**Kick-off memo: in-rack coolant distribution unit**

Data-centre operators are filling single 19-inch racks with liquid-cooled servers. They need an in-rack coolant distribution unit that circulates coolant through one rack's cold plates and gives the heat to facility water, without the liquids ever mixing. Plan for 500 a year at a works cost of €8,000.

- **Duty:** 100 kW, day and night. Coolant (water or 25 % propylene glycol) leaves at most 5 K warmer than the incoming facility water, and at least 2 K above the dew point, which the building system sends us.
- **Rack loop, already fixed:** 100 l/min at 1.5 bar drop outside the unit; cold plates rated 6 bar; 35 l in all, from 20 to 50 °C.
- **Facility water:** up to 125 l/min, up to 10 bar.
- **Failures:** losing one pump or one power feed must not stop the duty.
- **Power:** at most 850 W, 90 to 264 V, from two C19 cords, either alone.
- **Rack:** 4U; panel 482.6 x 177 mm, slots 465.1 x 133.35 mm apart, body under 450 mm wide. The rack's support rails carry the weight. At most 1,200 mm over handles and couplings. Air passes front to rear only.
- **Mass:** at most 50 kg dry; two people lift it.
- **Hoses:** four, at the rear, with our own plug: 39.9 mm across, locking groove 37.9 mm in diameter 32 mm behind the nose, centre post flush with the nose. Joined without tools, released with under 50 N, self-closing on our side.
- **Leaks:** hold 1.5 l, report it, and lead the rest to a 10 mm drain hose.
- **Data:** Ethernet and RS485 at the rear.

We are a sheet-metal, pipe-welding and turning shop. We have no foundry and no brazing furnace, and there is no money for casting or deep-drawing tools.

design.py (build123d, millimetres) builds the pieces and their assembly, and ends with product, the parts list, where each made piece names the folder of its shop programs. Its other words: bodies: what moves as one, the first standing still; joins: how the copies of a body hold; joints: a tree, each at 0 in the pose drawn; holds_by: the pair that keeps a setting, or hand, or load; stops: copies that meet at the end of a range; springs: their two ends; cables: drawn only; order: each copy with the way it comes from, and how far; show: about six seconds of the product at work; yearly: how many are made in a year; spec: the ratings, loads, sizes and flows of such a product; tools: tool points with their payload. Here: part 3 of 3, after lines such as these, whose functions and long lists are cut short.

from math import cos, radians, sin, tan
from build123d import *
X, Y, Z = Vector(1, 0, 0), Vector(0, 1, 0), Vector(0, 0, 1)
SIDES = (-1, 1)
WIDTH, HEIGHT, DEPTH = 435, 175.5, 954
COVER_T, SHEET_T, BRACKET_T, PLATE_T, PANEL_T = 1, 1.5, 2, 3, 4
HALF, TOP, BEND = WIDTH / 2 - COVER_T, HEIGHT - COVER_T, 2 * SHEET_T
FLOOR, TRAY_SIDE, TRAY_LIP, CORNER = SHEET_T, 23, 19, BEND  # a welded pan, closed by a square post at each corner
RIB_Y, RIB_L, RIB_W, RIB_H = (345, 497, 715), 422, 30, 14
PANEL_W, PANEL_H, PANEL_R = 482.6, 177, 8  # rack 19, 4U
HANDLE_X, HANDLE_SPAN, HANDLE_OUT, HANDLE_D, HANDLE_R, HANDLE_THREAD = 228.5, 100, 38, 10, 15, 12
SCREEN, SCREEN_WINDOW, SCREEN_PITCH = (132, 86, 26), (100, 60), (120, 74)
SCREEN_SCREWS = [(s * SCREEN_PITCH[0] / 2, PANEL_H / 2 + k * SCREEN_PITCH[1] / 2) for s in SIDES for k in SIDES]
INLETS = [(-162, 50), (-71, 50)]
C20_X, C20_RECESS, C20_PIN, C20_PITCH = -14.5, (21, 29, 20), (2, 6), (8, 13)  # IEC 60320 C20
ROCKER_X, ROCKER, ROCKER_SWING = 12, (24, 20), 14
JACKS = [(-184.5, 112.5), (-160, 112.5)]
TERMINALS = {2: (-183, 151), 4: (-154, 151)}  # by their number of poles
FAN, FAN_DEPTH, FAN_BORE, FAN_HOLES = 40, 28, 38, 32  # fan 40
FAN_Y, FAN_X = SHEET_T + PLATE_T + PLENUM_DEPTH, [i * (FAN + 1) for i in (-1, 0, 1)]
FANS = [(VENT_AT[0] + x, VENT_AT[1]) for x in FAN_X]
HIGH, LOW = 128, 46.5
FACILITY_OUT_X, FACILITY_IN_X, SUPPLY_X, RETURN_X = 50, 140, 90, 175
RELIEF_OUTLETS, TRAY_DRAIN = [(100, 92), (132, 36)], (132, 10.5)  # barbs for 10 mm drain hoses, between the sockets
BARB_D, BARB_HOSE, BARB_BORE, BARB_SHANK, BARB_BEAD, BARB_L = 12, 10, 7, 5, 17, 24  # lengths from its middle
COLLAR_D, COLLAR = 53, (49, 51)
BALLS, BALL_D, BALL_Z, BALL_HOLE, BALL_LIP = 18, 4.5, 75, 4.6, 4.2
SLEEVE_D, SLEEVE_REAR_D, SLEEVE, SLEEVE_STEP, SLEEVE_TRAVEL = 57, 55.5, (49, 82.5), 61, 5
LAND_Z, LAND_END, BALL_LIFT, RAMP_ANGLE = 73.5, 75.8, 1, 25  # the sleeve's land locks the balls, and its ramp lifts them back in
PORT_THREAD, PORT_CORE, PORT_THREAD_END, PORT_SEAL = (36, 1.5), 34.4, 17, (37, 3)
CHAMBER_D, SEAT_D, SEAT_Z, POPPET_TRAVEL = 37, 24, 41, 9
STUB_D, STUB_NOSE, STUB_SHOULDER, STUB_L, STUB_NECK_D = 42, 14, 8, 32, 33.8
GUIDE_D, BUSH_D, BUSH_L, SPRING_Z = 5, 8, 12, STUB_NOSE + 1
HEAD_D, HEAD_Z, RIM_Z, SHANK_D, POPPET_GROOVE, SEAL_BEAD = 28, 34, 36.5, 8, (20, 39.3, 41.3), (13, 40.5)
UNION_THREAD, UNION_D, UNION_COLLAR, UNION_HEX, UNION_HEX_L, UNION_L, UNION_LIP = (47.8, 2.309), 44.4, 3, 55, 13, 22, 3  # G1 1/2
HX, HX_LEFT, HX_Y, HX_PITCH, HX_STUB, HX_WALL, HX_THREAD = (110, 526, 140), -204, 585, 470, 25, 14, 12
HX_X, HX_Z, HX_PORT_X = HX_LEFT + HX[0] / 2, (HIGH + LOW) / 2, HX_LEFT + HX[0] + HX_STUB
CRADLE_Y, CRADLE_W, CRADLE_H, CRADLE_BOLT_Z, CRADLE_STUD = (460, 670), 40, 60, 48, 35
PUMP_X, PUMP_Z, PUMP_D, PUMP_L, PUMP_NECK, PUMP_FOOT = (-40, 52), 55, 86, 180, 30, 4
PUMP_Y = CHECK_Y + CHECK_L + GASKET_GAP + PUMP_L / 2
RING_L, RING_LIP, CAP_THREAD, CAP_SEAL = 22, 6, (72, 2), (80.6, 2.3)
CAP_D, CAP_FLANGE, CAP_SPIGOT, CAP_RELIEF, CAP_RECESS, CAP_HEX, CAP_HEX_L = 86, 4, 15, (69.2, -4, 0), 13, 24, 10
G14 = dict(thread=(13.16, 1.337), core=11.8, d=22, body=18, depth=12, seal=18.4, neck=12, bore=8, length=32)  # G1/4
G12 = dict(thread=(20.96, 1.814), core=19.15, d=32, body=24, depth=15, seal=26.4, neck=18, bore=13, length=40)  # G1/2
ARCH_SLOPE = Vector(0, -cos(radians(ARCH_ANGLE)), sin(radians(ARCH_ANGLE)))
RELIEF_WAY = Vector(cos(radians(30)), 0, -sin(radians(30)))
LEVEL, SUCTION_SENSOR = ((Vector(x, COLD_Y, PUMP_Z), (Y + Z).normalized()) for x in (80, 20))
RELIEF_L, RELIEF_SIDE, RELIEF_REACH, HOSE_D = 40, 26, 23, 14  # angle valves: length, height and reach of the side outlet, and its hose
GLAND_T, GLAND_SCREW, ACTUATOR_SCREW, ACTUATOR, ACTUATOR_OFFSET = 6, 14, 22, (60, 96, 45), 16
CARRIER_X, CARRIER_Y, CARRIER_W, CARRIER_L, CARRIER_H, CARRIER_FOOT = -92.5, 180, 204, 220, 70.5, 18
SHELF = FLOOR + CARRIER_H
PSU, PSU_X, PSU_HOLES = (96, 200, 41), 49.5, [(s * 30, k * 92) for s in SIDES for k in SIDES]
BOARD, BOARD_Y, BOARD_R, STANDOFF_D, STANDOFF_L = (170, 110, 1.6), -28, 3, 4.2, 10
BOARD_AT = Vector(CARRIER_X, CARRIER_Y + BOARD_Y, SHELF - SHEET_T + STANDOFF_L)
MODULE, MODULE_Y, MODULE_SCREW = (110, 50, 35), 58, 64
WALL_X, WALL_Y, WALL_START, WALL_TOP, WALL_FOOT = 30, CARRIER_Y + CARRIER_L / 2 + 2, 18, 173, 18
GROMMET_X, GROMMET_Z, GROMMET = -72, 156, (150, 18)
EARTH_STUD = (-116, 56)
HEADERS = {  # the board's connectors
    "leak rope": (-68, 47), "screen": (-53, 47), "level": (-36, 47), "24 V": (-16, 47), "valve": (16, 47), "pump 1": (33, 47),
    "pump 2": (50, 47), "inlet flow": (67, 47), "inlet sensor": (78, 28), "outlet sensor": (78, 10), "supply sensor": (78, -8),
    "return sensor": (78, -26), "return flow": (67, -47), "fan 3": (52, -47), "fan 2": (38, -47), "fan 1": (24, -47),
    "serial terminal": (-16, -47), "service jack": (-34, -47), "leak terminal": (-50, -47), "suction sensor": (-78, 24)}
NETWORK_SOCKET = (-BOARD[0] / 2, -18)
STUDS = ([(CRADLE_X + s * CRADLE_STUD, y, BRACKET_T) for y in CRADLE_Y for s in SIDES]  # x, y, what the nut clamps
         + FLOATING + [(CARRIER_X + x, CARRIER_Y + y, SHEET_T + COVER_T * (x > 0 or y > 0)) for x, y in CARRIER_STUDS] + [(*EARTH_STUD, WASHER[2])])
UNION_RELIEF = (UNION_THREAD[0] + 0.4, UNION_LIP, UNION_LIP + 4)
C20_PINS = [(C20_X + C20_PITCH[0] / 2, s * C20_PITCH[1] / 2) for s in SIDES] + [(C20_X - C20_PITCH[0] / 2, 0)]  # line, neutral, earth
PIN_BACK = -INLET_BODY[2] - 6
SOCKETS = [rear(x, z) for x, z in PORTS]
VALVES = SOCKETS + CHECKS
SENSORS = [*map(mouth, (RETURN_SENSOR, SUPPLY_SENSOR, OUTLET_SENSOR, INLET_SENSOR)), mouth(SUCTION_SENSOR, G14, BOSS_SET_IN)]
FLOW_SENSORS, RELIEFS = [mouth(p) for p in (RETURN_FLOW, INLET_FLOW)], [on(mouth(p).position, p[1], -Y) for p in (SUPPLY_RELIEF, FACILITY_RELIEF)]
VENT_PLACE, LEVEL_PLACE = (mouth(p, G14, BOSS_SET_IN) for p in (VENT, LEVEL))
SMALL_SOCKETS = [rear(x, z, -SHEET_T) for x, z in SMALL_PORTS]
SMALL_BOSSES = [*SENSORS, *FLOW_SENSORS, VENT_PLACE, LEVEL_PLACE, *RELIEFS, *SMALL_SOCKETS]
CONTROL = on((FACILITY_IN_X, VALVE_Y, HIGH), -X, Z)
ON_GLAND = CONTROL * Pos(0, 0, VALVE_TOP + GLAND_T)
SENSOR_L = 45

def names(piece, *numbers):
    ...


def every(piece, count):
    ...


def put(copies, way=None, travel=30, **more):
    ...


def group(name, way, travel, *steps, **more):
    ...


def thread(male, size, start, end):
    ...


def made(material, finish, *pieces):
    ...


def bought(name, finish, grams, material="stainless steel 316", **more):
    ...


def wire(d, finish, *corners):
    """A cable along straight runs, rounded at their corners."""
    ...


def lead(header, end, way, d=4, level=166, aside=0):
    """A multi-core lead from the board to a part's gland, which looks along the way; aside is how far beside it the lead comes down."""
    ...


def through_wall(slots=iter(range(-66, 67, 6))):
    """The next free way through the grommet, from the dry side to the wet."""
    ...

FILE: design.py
def floor_run(x, start, end):
    """The leak rope's way along the floor and over its ribs."""
    ramp = [(-RIB_W - 4, 0), (-RIB_W / 2 - 7, RIB_H + 2), (RIB_W / 2 + 7, RIB_H + 2), (RIB_W + 4, 0)]
    return [(x, y, ROPE_Z + rise) for y, rise in [(start, 0), *[(rib + u, rise) for rib in RIB_Y if start < rib < end for u, rise in ramp], (end, 0)]]


def gland(place, length=SENSOR_L):
    return (place * Pos(0, 0, length)).position, place.z_axis.direction


STEEL, WETTED, BRIGHT, EPDM = "stainless steel 304", "stainless steel 316", "stainless steel", "rubber EPDM"
G14_PLUG, G12_PLUG = [thread(True, G14["thread"], 0, -11)], [thread(True, G12["thread"], 0, -14)]
pieces = {
    **made(STEEL, BRIGHT, "Tray", "Tray corner", "Floor rib", "Rear panel", "Front frame", "Port plate", "Backing plate", "Fan box", "Cradle", "Tank foot", "Gland plate", "Union nut"),
    **made(STEEL, "polished stainless steel", "Handle"),
    **made("aluminium 5052-H32", "black paint", "Front panel"),
    **made("aluminium 5052-H32", "aluminium", "Cover", "Pocket", "Carrier", "Splash wall"),

    **made(WETTED, BRIGHT, "Socket body", "Sleeve", "Poppet", "Spider", "Port stub", "Check body", "Union tail", "Return pipe", "Supply pipe", "Outlet pipe",
           "Feed pipe", "Inlet pipe", "Link pipe", "Bleed tube", "Drain tube", "Small boss", "Large boss", "Header", "Header end", "Tank shell", "Tank end",
           "Tank ring", "Filter seat", "Filter rest", "Filter cap", "Hose barb", "Valve body", "Valve ball", "Valve stem", "Valve flange"),
    **made(STEEL, BRIGHT, "Sleeve spring", "Poppet spring", "Check spring"),
    **made("PTFE", "white plastic", "Valve seat", "Guide bush"),
    **made(EPDM, "black rubber", "Union gasket", "Filter gasket", "Poppet seal"),
    **made("FR4", "green", "Control board"),
    **{name: {"bought": size, "finish": BRIGHT, "material": STEEL} for name, size in {
        "Cover screw": "ISO7045 M3x6", "Rear screw": "ISO7045 M4x8", "Stud nut": "ISO7040 M5", "Foot washer": "ISO7089 M5", "Clip screw": "ISO7045 M5x10",
        "Cradle screw": "ISO4762 M6x12", "Cradle shim": "ISO7089 M6", "Valve bolt": "ISO4762 M6x65", "Valve nut": "ISO7040 M6", "Gland screw": "ISO10642 M4x12",
        "Actuator screw": "ISO4762 M4x50", "Fan screw": "ISO7045 M3x35", "Supply screw": "ISO7045 M4x6", "Module stud": "STUD M5x12",
        "Module nut": "ISO7040 M5", "Standoff": "STANDOFF M3x10", "Board screw": "ISO7045 M3x6"}.items()},
    **{name: {"bought": size, "finish": BRIGHT, "material": "stainless steel 420"} for name, size in {
        "Tray stud": "STUD M5x15", "Clip post": "STANDOFF M5x15", "Lock ball": "BALL 4.5"}.items()},
    **{name: {"bought": size, "finish": "blackened steel"} for name, size in {
        "Front screw": "ISO10642 M4x10", "Handle screw": "ISO10642 M5x12", "Inlet screw": "ISO10642 M3x10", "Jack screw": "ISO10642 M2.5x6",
        "Terminal screw": "ISO10642 M2x6", "Screen screw": "ISO10642 M3x10"}.items()},
    **{name + " O-ring": {"bought": "ORING " + size, "material": EPDM} for name, size in {
        "Plug": "39.5x2", "Seat": "36x2", "Stub": "33x2", "Cap": "74x3", "Small": "13x2", "Large": "21x2", "Stem": "9.5x1.5", "Valve": "44x2"}.items()},
    "Earth washer": bought("toothed earth washer M5", BRIGHT, 0.4),
    "Retaining ring": bought("snap ring for a shaft of 47", BRIGHT, 3, "stainless spring steel 301", flexible=True),
    "Small socket": bought("dry-break socket DN5 G1/4", BRIGHT, 55, threads=G14_PLUG),
    "Small sleeve": bought("dry-break socket DN5 G1/4", BRIGHT, 15),
    "Heat exchanger": bought("brazed plate heat exchanger, all stainless, 44 plates, 100 kW, 16 bar, drop 0.3 bar at 100 l/min, four M6 sockets", BRIGHT, 9500,
                             threads=[thread(False, (6, 1), *[(s * (HX[0] / 2 - depth), y - HX_Y, CRADLE_BOLT_Z - HX_Z) for depth in (0, HX_THREAD)]) for y in CRADLE_Y for s in SIDES]),
    "Pump": bought("canned inline pump, brushless, 24 V 770 W 100 l/min 2.6 bar, PWM input, G1 1/2", BRIGHT, 2100,
                   threads=[thread(True, UNION_THREAD, (0, s * PUMP_L / 2, 0), (0, s * (PUMP_L / 2 - 18), 0)) for s in SIDES]),
    "Filter": bought("filter element 50 um, pleated mesh, open at both ends, 60 x 248", BRIGHT, 145),
    "Line sensor": bought("pressure and temperature sensor 5 V 0.05 W 16 bar G1/4", BRIGHT, 55, threads=G14_PLUG),
    "Flow sensor": bought("insertion flow sensor 5 V 0.1 W 16 bar G1/4", BRIGHT, 65, threads=G14_PLUG),
    "Level sensor": bought("optical level sensor 5 V 0.1 W G1/4", BRIGHT, 40, threads=G14_PLUG),
    "Air vent": bought("automatic air vent G1/4", BRIGHT, 60, threads=G14_PLUG),
    "Relief valve": bought("angle relief valve 5 bar G1/4, swivel hose barb 10", BRIGHT, 80, threads=G14_PLUG),
    "Facility relief valve": bought("angle relief valve 12 bar G1/4, swivel hose barb 10", BRIGHT, 80, threads=G14_PLUG),
    "Expansion vessel": bought("diaphragm expansion vessel 1.5 l 10 bar, charged to 0.5 bar, G1/2", BRIGHT, 720, threads=G12_PLUG),
    "Vessel clip": bought("rubber-lined P-clip 90 x 12", BRIGHT, 35, STEEL),
    "Pipe joint": bought("pull-resistant grip clamp for plain 32 tube, EPDM sleeve, 16 bar", BRIGHT, 150),
    "Stem bush": bought("flanged plain bush 12 x 14 x 7", "dark grey plastic", 1, "PPS-GF40"),
    "Grommet": bought("edge grommet for a slot of 150 x 18", "black rubber", 5, EPDM),
    "Actuator": bought("rotary valve actuator 24 V 4 W 5 Nm, 0-10 V, self-locking gear, opens on power loss", "orange plastic", 380, "PC-ABS V0"),
    "Actuator hub": bought("rotary valve actuator 24 V 4 W 5 Nm, 0-10 V, self-locking gear, opens on power loss", BRIGHT, 25),
    **{name: bought("IEC 60320 C20 inlet with two-pole breaker switch 250 V 16 A", finish, grams, material) for name, finish, grams, material in [
        ("Mains inlet", "black plastic", 40, "PA6-GF30 V0"), ("Rocker", "black plastic", 3, "PA6-GF30 V0"), ("Inlet pin", "nickel", 3, "brass C260"), ("Earth pin", "nickel", 3, "brass C260")]},
    "Jack holder": bought("shielded RJ45 panel coupler", "black plastic", 3, "ABS V0"),
    "Jack": bought("shielded RJ45 panel coupler", "nickel", 12, "zinc"),
    "Leak terminal": bought("feed-through plug-in terminal block 3.81, 2 poles", "#5f9460 plastic", 5, "PA6 V0"),
    "Serial terminal": bought("feed-through plug-in terminal block 3.81, 4 poles", "#5f9460 plastic", 8, "PA6 V0"),
    "Fan": bought("fan 40 x 28 24 V 4 W 16 CFM 250 Pa, with tacho", "black plastic", 45, "PBT-GF30 V0"),
    "Power supply": bought("enclosed power supply 90-264 V to 24 V 850 W", "aluminium", 850, "aluminium 5052-H32",
                           threads=[thread(False, (4, 0.7), (x, y, 0), (x, y, -6)) for x, y in PSU_HOLES]),
    "Redundancy module": bought("redundancy module 24 V 40 A with fused outputs", "aluminium", 220, "aluminium 5052-H32"),
    "Touchscreen": bought("touchscreen display 4.3 inch 24 V 4 W", "black plastic", 220, "PC-ABS V0",
                          threads=[thread(False, (3, 0.5), (x, z - PANEL_H / 2, 0), (x, z - PANEL_H / 2, -8)) for x, z in SCREEN_SCREWS])}
for piece, planned in {
        "Socket body": thread(False, PORT_THREAD, PORT_SEAL[1], PORT_THREAD_END), "Check body": thread(False, PORT_THREAD, PORT_SEAL[1], PORT_THREAD_END),
        "Port stub": thread(True, PORT_THREAD, PORT_SEAL[1], STUB_NOSE), "Union nut": thread(False, UNION_THREAD, UNION_RELIEF[2], UNION_L),
        "Tank ring": thread(False, CAP_THREAD, RING_LIP, RING_L - CAP_SEAL[1]), "Filter cap": thread(True, CAP_THREAD, -CAP_SPIGOT, CAP_RELIEF[1])}.items():
    pieces[piece]["threads"] = [planned]

# TIG welds of the circuit and the pan, made in fixtures
BOSS_HOSTS = ["Return pipe-1", "Supply pipe-1", "Outlet pipe-1", "Feed pipe-1", "Tank shell-1", "Return pipe-1", "Feed pipe-1", "Tank shell-1", "Tank shell-1",
              "Supply pipe-1", "Outlet pipe-1", "Bleed tube-1", "Drain tube-1"]
PANEL_FITTINGS = every("Port stub", 4) + names("Small boss", 12, 13) + every("Hose barb", 2)
WELDS = [*[("Port plate-1", c) for c in PANEL_FITTINGS], *zip(every("Small boss", 13), BOSS_HOSTS),
         *zip(every("Port stub", 4), ["Outlet pipe-1", "Inlet pipe-1", "Supply pipe-1", "Return pipe-1"]),
         *[("Heat exchanger-1", c) for c in ("Feed pipe-1", "Tank end-1")],
         *[("Header-1", c) for c in ["Supply pipe-1", *every("Header end", 2), *names("Port stub", 5, 6)]],
         *[("Tank shell-1", c) for c in ["Tank end-1", "Tank ring-1", "Filter rest-1", "Drain tube-1", "Large boss-1", *every("Link pipe", 2), *every("Tank foot", 3)]],
         ("Tank end-1", "Filter seat-1"), ("Bleed tube-1", "Supply pipe-1"), ("Valve flange-2", "Feed pipe-1"),
         *[("Tray-1", c) for c in [*every("Tray corner", 4), "Hose barb-3"]]]
GRIPPED = [("Heat exchanger-1", "Return pipe-1"), ("Heat exchanger-1", "Outlet pipe-1"), ("Inlet pipe-1", "Valve flange-1"), *zip(every("Link pipe", 2), every("Union tail", 2))]
CRADLE_NUTS, TANK_NUTS, PUMP_NUTS, CARRIER_NUTS = (names("Stud nut", *range(a, b)) for a, b in [(1, 5), (5, 8), (8, 12), (12, 16)])


def poppet_steps(n, way):
    return [{"group": f"poppet {n}", "steps": [put(f"Poppet-{n}"), put(f"Poppet seal-{n}", in_place="poured")]}, put(f"@poppet {n}", -way, 60)]


def guide_steps(n, way):
    return [put(f"Stub O-ring-{n}", way, 20), *group(f"guide {n}", way, 20, put(f"Spider-{n}"), put(f"Guide bush-{n}", way))]


def socket_steps(n):
    balls = [put(f"Lock ball-{(n - 1) * BALLS + i + 1}", (cos(radians(360 * i / BALLS)), 0, sin(radians(360 * i / BALLS))), 8) for i in range(BALLS)]
    return group(f"socket {n}", -Y, 30, put(f"Socket body-{n}"), put(f"Plug O-ring-{n}", -Y), put(f"Sleeve spring-{n}", -Y, 35), *balls,
                 put(f"Sleeve-{n}", -Y, 40), put(f"Retaining ring-{n}", -Y, 10), *poppet_steps(n, -Y), put(f"Poppet spring-{n}", Y, 45))


def check_steps(n):
    return group(f"check valve {n}", None, 0, put(f"Check body-{n}"), put(f"Union nut-{n}", -Y, 75), *poppet_steps(n + 4, Y), put(f"Check spring-{n}", -Y, 45), path=[Y * 80, Z * 150])


def pump_steps(n):
    tail, nut = f"Union tail-{n}", f"Union nut-{n + 2}"
    return [put(f"Pipe joint-{n + 3}", -Y), *group(f"tail {n}", -Y, 30, put(tail), put(nut, Y, 80)), put(f"Union gasket-{n}", Y, 25), put(f"Union gasket-{n + 2}", -Y, 25),
            put(f"Pump-{n}", Z, 150, aside={f"Union nut-{n}": -15 * Y, nut: 15 * Y})]


def fit_steps(copy, seal, place):
    return [put(seal, place.z_axis.direction, 10), put(copy, place.z_axis.direction, 42)]

CIRCUIT = [
    put("Heat exchanger-1"),
    *group("feed", X, 30, put("Feed pipe-1"), put("Small boss-4", -Y), put("Small boss-7", -X), put("Valve flange-2", -Y)),
    *group("reservoir", X, 30, put("Tank shell-1"), put("Filter rest-1", X, 230), *group("tank end", -X, 30, put("Tank end-1"), put("Filter seat-1", X)),
           put("Tank ring-1", X), put("Small boss-8", Z), put(names("Small boss", 5, 9), LEVEL[1]), put(["Large boss-1", *every("Link pipe", 2)], -Y), put(every("Tank foot", 3), -Z)),
    put("Drain tube-1", -Y), put(every("Pipe joint", 2), X),
    *group("manifold", None, 0, put("Port plate-1"), put(PANEL_FITTINGS, -Y, 40),
           *group("return", Y, 30, put("Return pipe-1"), put("Small boss-1", -Y), put("Small boss-6", Z)),
           *group("supply", Z, 150, put("Header-1"), put("Header end-1", -X), put("Header end-2", X), put(names("Port stub", 5, 6), Y), put("Supply pipe-1", ARCH_SLOPE),
                  put(names("Small boss", 2, 10), Z), put("Bleed tube-1", -X)),
           *group("outlet", Z, 60, put("Outlet pipe-1"), put("Small boss-3", Y), put("Small boss-11", RELIEF_WAY)),
           put("Inlet pipe-1", Y), put("Pipe joint-3", Y), put("Valve flange-1", Y), path=[X * 30, -Y * 200]),
    put("Large O-ring-1", -Y, 10),
    *group("vessel", None, 0, put("Expansion vessel-1"), put("Vessel clip-1", -Y, 100), path=[-Y * 15, X * 120])]
ORDER = [
    put("Tray-1"), put(every("Tray corner", 4) + every("Floor rib", len(RIB_Y)), Z), put("Hose barb-3", -Y, 40), put(every("Tray stud", len(STUDS)) + ["Clip post-1"], -Z, 25),
    put(every("Cradle", 2), Z), put("Earth washer-1", Z), put(CRADLE_NUTS + ["Stud nut-16"], Z),
    *group("circuit", Z, 180, *CIRCUIT), put(every("Cradle shim", 2), Z, 130), put(names("Cradle screw", 1, 2), -X, 14), put(names("Cradle screw", 3, 4), X, 14),
    put(every("Foot washer", 3), Z, 15), put(TANK_NUTS, Z, 15), put("Clip screw-1", Z, 12),

    *group("control valve", Z, 90, put("Valve body-1"), put("Valve ball-1", Y, 45), put("Valve seat-1", -Y), put("Valve seat-2", Y),
           put(["Seat O-ring-1", "Valve O-ring-1"], -Y), put(["Seat O-ring-2", "Valve O-ring-2"], Y),
           *group("stem", -X, 30, put("Valve stem-1"), put("Stem O-ring-1", X)), *group("gland", -X, 30, put("Gland plate-1"), put("Stem bush-1", X)), put(every("Gland screw", 2), -X)),
    put(every("Valve bolt", 4), path=[-Y * 125, X * 75, Z * 100]), put(every("Valve nut", 4), Y, 15), put(["Actuator-1", "Actuator hub-1"], -X, 20), put(every("Actuator screw", 2), -X, 55),
    *guide_steps(5, Y), *guide_steps(6, Y), *check_steps(1), *check_steps(2), *pump_steps(1), *pump_steps(2),
    put(names("Foot washer", 4, 5, 6, 7), Z, 12), put(PUMP_NUTS, Z, 12),
    put("Filter gasket-1", X, 270), put("Filter-1", X, 270), put("Cap O-ring-1", path=[X * 10, Z * 160]),
    *group("cap", None, 0, put("Filter cap-1"), put("Filter gasket-2", -X), path=[X * 17, Z * 160]),
    *[step for n, copy in enumerate([*every("Line sensor", 5), *every("Flow sensor", 2), "Air vent-1", "Level sensor-1", "Relief valve-1"])
      for step in fit_steps(copy, f"Small O-ring-{n + 1}", SMALL_BOSSES[n])],
    put("Small O-ring-11", RELIEF_WAY, 10), put("Facility relief valve-1", path=[RELIEF_WAY * 14, X * 80, Z * 100]),
    *group("rear", -Y, 60, put("Backing plate-1"), put("Fan box-1", Y), put(every("Fan", 3), Y), put(every("Fan screw", 6), Y, 40),
           put("Rear panel-1", -Y, 40), put(names("Rear screw", 1, 2, 3), -Y),
           *[put([f"Mains inlet-{n}", f"Rocker-{n}", f"Earth pin-{n}", *names("Inlet pin", 2 * n - 1, 2 * n)], -Y, 40) for n in (1, 2)], put(every("Inlet screw", 4), -Y),
           *[put([f"Jack holder-{n}", f"Jack-{n}"], -Y, 35) for n in (1, 2)], put(every("Jack screw", 2), -Y),
           put(["Leak terminal-1", "Serial terminal-1"], -Y), put(every("Terminal screw", 4), -Y)),
    put(names("Rear screw", 4, 5, 6, 7, 8), -Y),
    put(names("Small O-ring", 12, 13), -Y, 20), *[put([f"Small socket-{n}", f"Small sleeve-{n}"], -Y) for n in (1, 2)],
    *[step for n in range(1, 5) for step in guide_steps(n, -Y) + socket_steps(n)],
    *group("electrics", Z, 180, put("Carrier-1"), put(every("Standoff", 6) + every("Module stud", 2), -Z, 15), put(every("Power supply", 2), -Z, 75), put(every("Supply screw", 8), Z),
           put("Redundancy module-1", Z), put(every("Module nut", 2), Z), put("Control board-1", Z), put(every("Board screw", 6), Z),
           put("Splash wall-1", Y, 30), put("Grommet-1", Y, 10)),
    put(CARRIER_NUTS, Z, 15),
    *group("front", Y, 60, put("Front panel-1"), put(every("Handle", 2), Y), put(every("Handle screw", 4), -Y), put("Touchscreen-1", -Y), put(every("Screen screw", 4), Y),
           put("Front frame-1", -Y, 40), put(names("Front screw", 4, 5, 6), Y)),
    put(names("Front screw", 1, 2, 3), Y),
    *group("cover", Z, 180, put("Cover-1"), put("Pocket-1", X), put("Pocket-2", -X)),
    put(every("Cover screw", 7), -X), put(names("Cover screw", *range(8, 15)), X)]

PSU_Z, PSU_REAR, PSU_FRONT, MODULE_TOP = SHELF - SHEET_T - PSU[2] / 2, CARRIER_Y - PSU[1] / 2 - 10, CARRIER_Y + PSU[1] / 2 + 10, SHELF + MODULE[2]
MODULE_AT, EARTH_LUG = Vector(CARRIER_X, CARRIER_Y + MODULE_Y, MODULE_TOP), Vector(*EARTH_STUD, FLOOR + 6)
PATCH_AT, CABLES = BOARD_AT + (NETWORK_SOCKET[0] + 2, NETWORK_SOCKET[1], BOARD[2] + 5), []
for (x, z), side in zip(INLETS, SIDES):
    supply_x = CARRIER_X + side * PSU_X
    for (u, v), terminal, colour in zip(C20_PINS, (-10, 0, 10), ("brown plastic", "blue plastic", "green plastic")):
        CABLES.append(wire(2.8, colour, (x + u, -PIN_BACK, z + v), (x + u, 50, z + v), (supply_x + terminal, PSU_REAR - 12, PSU_Z), (supply_x + terminal, PSU_REAR, PSU_Z)))
    earth = Vector(x + C20_PINS[2][0], -PIN_BACK - 2, z - C20_PIN[1] / 2)
    CABLES.append(wire(2.8, "green plastic", earth, earth - Z * 25, EARTH_LUG + (side * 16, 0, 0), EARTH_LUG + (side * 2.5, 0, 0)))
    for pole, colour in zip(SIDES, ("red plastic", "black plastic")):
        u, pump_x, inward = supply_x + pole * 10, PUMP_X[side > 0] + pole * 8, MODULE_AT + (side * 40 + pole * 8, 15, 0)
        dry, wet = through_wall()
        CABLES.append(wire(5.5, colour, (u, PSU_FRONT, PSU_Z), (u, wet[1], PSU_Z), (u, wet[1], GROMMET_Z - 20), wet, dry, (inward.X, inward.Y, GROMMET_Z), inward))
        outward, level = MODULE_AT + (side * 14 + pole * 6, 15, 0), 164 + 2 * side
        CABLES.append(wire(5.5, colour, outward, (outward.X, outward.Y, GROMMET_Z), *through_wall(), (pump_x, WALL_Y + 24, level), (pump_x, PUMP_Y, level),
                           (pump_x, PUMP_Y, PUMP_Z + PUMP_D / 2 + 12)))
CABLES += [
    lead("24 V", MODULE_AT + (0, -15, 0), Z, level=130), lead("valve", (ON_GLAND * Pos(ACTUATOR[0] / 2, 40, 25)).position, Z, level=170),
    *[lead(f"pump {n + 1}", Vector(x, PUMP_Y + 18, PUMP_Z + PUMP_D / 2 + 12), Z, level=170) for n, x in enumerate(PUMP_X)],
    lead("return sensor", *gland(SENSORS[0]), aside=18),
    *[lead(name, *gland(place)) for name, place in zip(("supply sensor", "outlet sensor", "inlet sensor", "suction sensor", "return flow", "inlet flow", "level"),
                                                       [*SENSORS[1:], *FLOW_SENSORS, LEVEL_PLACE])],
    lead("screen", Vector(-55, DEPTH - SCREEN[2], PANEL_H / 2 + 30), -Y),
    *[lead(f"fan {n + 1}", Vector(x, FAN_Y + 20, z + FAN / 2), Z, 2.5, 150) for n, (x, z) in enumerate(FANS)],
    lead("service jack", Vector(JACKS[1][0], 29, JACKS[1][1]), Y, 5, 130),
    wire(5, "black rubber", PATCH_AT, PATCH_AT - X * 25, (PATCH_AT.X - 25, 75, PATCH_AT.Z), (JACKS[0][0], 55, JACKS[0][1]), (JACKS[0][0], 29, JACKS[0][1])),
    *[lead(name, Vector(x, 12, z - 2), Y, 3, 162) for name, (x, z) in zip(("leak terminal", "serial terminal"), TERMINALS.values())]]
ROPE_AT, ROPE_Z = BOARD_AT + (*HEADERS["leak rope"], BOARD[2]), FLOOR + 2.5
CABLES.append(wire(5, "orange plastic", ROPE_AT, (ROPE_AT.X, ROPE_AT.Y, GROMMET_Z), *through_wall(), (-10, WALL_Y + 14, ROPE_Z), *floor_run(-86, WALL_Y + 16, 440),
                   *floor_run(6, 450, 740), *floor_run(-80, 750, 930), *floor_run(211, 15, 930)[::-1], (150, 15, ROPE_Z), (150, 40, ROPE_Z), (36, 40, ROPE_Z)))  # leak-sensing rope
for place, (x, z) in zip(RELIEFS, RELIEF_OUTLETS):
    start, end = (place * Pos(RELIEF_REACH, 0, RELIEF_SIDE)).position, Vector(x, BEND + BARB_L, z)
    chord = (end - start).normalized()
    CABLES.append({"d": HOSE_D, "finish": "black rubber", "through": [["frame", start, -Y], ["frame", (start + end) / 2, Y - chord * 2 * chord.Y], ["frame", end, -Y]]})

FOUR, TWO = range(1, 5), (1, 2)
VALVE_NAMES = [f"poppet {n}" for n in FOUR] + [f"check {n}" for n in TWO]
product = {
    "name": "In-rack coolant distribution unit, 4U, 100 kW",
    "yearly": 500,
    "pieces": pieces,
    "bodies": {"frame": ["Tray-1"], "control valve": ["Valve ball-1", "Valve stem-1", "Stem O-ring-1", "Actuator hub-1"],
               **{f"sleeve {n}": [f"Sleeve-{n}"] for n in FOUR}, **{f"small sleeve {n}": [f"Small sleeve-{n}"] for n in TWO},
               **{name: [f"Poppet-{n + 1}", f"Poppet seal-{n + 1}"] for n, name in enumerate(VALVE_NAMES)}, **{f"rocker {n}": [f"Rocker-{n}"] for n in TWO}},
    "joins": [*[[a, b, "weld"] for a, b in WELDS],
              *[[c, "Cover-1", "weld"] for c in every("Pocket", 2)], *[[c, "Tray-1", "weld"] for c in every("Floor rib", len(RIB_Y))], ["Fan box-1", "Backing plate-1", "weld"],  # spot welds
              *[[joint, c, "clamp"] for joint, ends in zip(every("Pipe joint", 5), GRIPPED) for c in ends], ["Stem bush-1", "Gland plate-1", "press"],
              *[[f"Poppet seal-{n}", f"Poppet-{n}", "overmould"] for n in range(1, 7)], *[[f"Guide bush-{n}", f"Spider-{n}", "press"] for n in range(1, 7)],
              ["Vessel clip-1", "Expansion vessel-1", "clamp"], *[[c, "Tray-1", "press"] for c in every("Tray stud", len(STUDS)) + ["Clip post-1"]],  # self-clinching
              *[[c, "Carrier-1", "press"] for c in every("Standoff", 6) + every("Module stud", 2)]],
    "joints": [
        {"name": "control valve", "type": "hinge", "on": "frame", "moves": "control valve", "at": CONTROL.position, "axis": -X, "range": [0, 90], "holds_by": ["Actuator hub-1", "Actuator-1"]},
        *[{"name": f"sleeve {n}", "type": "slide", "on": "frame", "moves": f"sleeve {n}", "at": gland(SOCKETS[n - 1], BALL_Z)[0], "axis": Y, "range": [0, SLEEVE_TRAVEL]} for n in FOUR],
        *[{"name": f"small sleeve {n}", "type": "slide", "on": "frame", "moves": f"small sleeve {n}", "at": gland(SMALL_SOCKETS[n - 1], 45)[0], "axis": Y, "range": [0, 3],
           "holds_by": [f"Small sleeve-{n}", f"Small socket-{n}"]} for n in TWO],  # a spring inside the socket returns the sleeve
        *[{"name": name, "type": "slide", "on": "frame", "moves": name, "at": gland(place, STUB_NOSE)[0], "axis": -place.z_axis.direction, "range": [0, POPPET_TRAVEL]}
          for name, place in zip(VALVE_NAMES, VALVES)],
        *[{"name": f"rocker {n}", "type": "hinge", "on": "frame", "moves": f"rocker {n}", "at": (x + ROCKER_X, 0, z), "axis": Z, "range": [0, ROCKER_SWING],
           "holds_by": [f"Rocker-{n}", f"Mains inlet-{n}"]} for n, (x, z) in zip(TWO, INLETS)]],
    "stops": [*[{"joint": f"sleeve {n}", "at": at, "between": [f"Sleeve-{n}", f"{piece}-{n}"]} for n in FOUR for at, piece in [(0, "Retaining ring"), (SLEEVE_TRAVEL, "Socket body")]],
              *[{"joint": name, "at": at, "between": [f"Poppet-{n + 1}", copy]} for n, (name, body) in enumerate(zip(VALVE_NAMES, every("Socket body", 4) + every("Check body", 2)))
                for at, copy in [(0, body), (POPPET_TRAVEL, f"Guide bush-{n + 1}")]]],
    "springs": [*[{"copy": f"Sleeve spring-{n}", "from": ["frame", gland(place, COLLAR[1])[0]], "to": [f"sleeve {n}", gland(place, LAND_Z)[0]]} for n, place in zip(FOUR, SOCKETS)],
                *[{"copy": copy, "from": ["frame", gland(place, SPRING_Z)[0]], "to": [name, gland(place, HEAD_Z)[0]]}
                  for copy, name, place in zip(every("Poppet spring", 4) + every("Check spring", 2), VALVE_NAMES, VALVES)]],
    "cables": CABLES,
    "order": ORDER,
    "show": [{"move": {f"sleeve {n}": SLEEVE_TRAVEL for n in FOUR}, "seconds": 1}, {"move": {name: POPPET_TRAVEL for name in VALVE_NAMES[:4]}, "seconds": 1},
             {"move": {f"sleeve {n}": 0 for n in FOUR}, "seconds": 0.6}, {"move": {f"rocker {n}": ROCKER_SWING for n in TWO}, "seconds": 0.6}, {"light": True, "seconds": 0.6},
             {"move": {"check 1": POPPET_TRAVEL, "control valve": 60}, "seconds": 1.2}, {"move": {"control valve": 20}, "seconds": 1}],
    "spec": {
        "size": [PANEL_W, None, PANEL_H], "grams": 44000, "volts": 230, "watts": 843, "ip": 20,  # weighed dry
        "mates": [["Front panel-1", "rack 19 4U"], ["Mains inlet-1", "C20"], ["Jack-1", "RJ45 jack"], ["Fan-1", "fan 40"]],
        "swap": {"pull": Y, "grip": "Handle-1", "tools": True},
        "air": {"in": Y, "watts": 100, "rise": 15},
        "loop": {"of": "PG25", "lpm": 100, "bar": 6, "outside_bar": 1.5},
        # Round each poppet the passage is a ring with the area of a bore of 23, and the V-port has that of 20
        "flows": [{"of": "PG25", "bar": 6, "lpm": 100, "bore": 20, "in": (RETURN_X, -70, LOW), "out": (SUPPLY_X, -70, LOW),
                   "open": {"poppet 3": POPPET_TRAVEL, "poppet 4": POPPET_TRAVEL, "check 1": POPPET_TRAVEL}, "shut": {"poppet 3": 0, "poppet 4": 0, "check 1": 0}},
                  {"of": "water", "bar": 10, "lpm": 112, "bore": 20, "in": (FACILITY_IN_X, -70, HIGH), "out": (FACILITY_OUT_X, -70, HIGH),
                   "open": {"poppet 1": POPPET_TRAVEL, "poppet 2": POPPET_TRAVEL, "control valve": 0}, "shut": {"poppet 1": POPPET_TRAVEL, "poppet 2": POPPET_TRAVEL, "control valve": 90}}],
        "loads": [{"in": "Tank shell-1", "bar": 6}, {"in": "Feed pipe-1", "bar": 10}, {"on": "Handle-1", "newtons": 250, "way": Y, "at": (-HANDLE_X, DEPTH + PANEL_T + HANDLE_OUT, PANEL_H / 2)}]}}
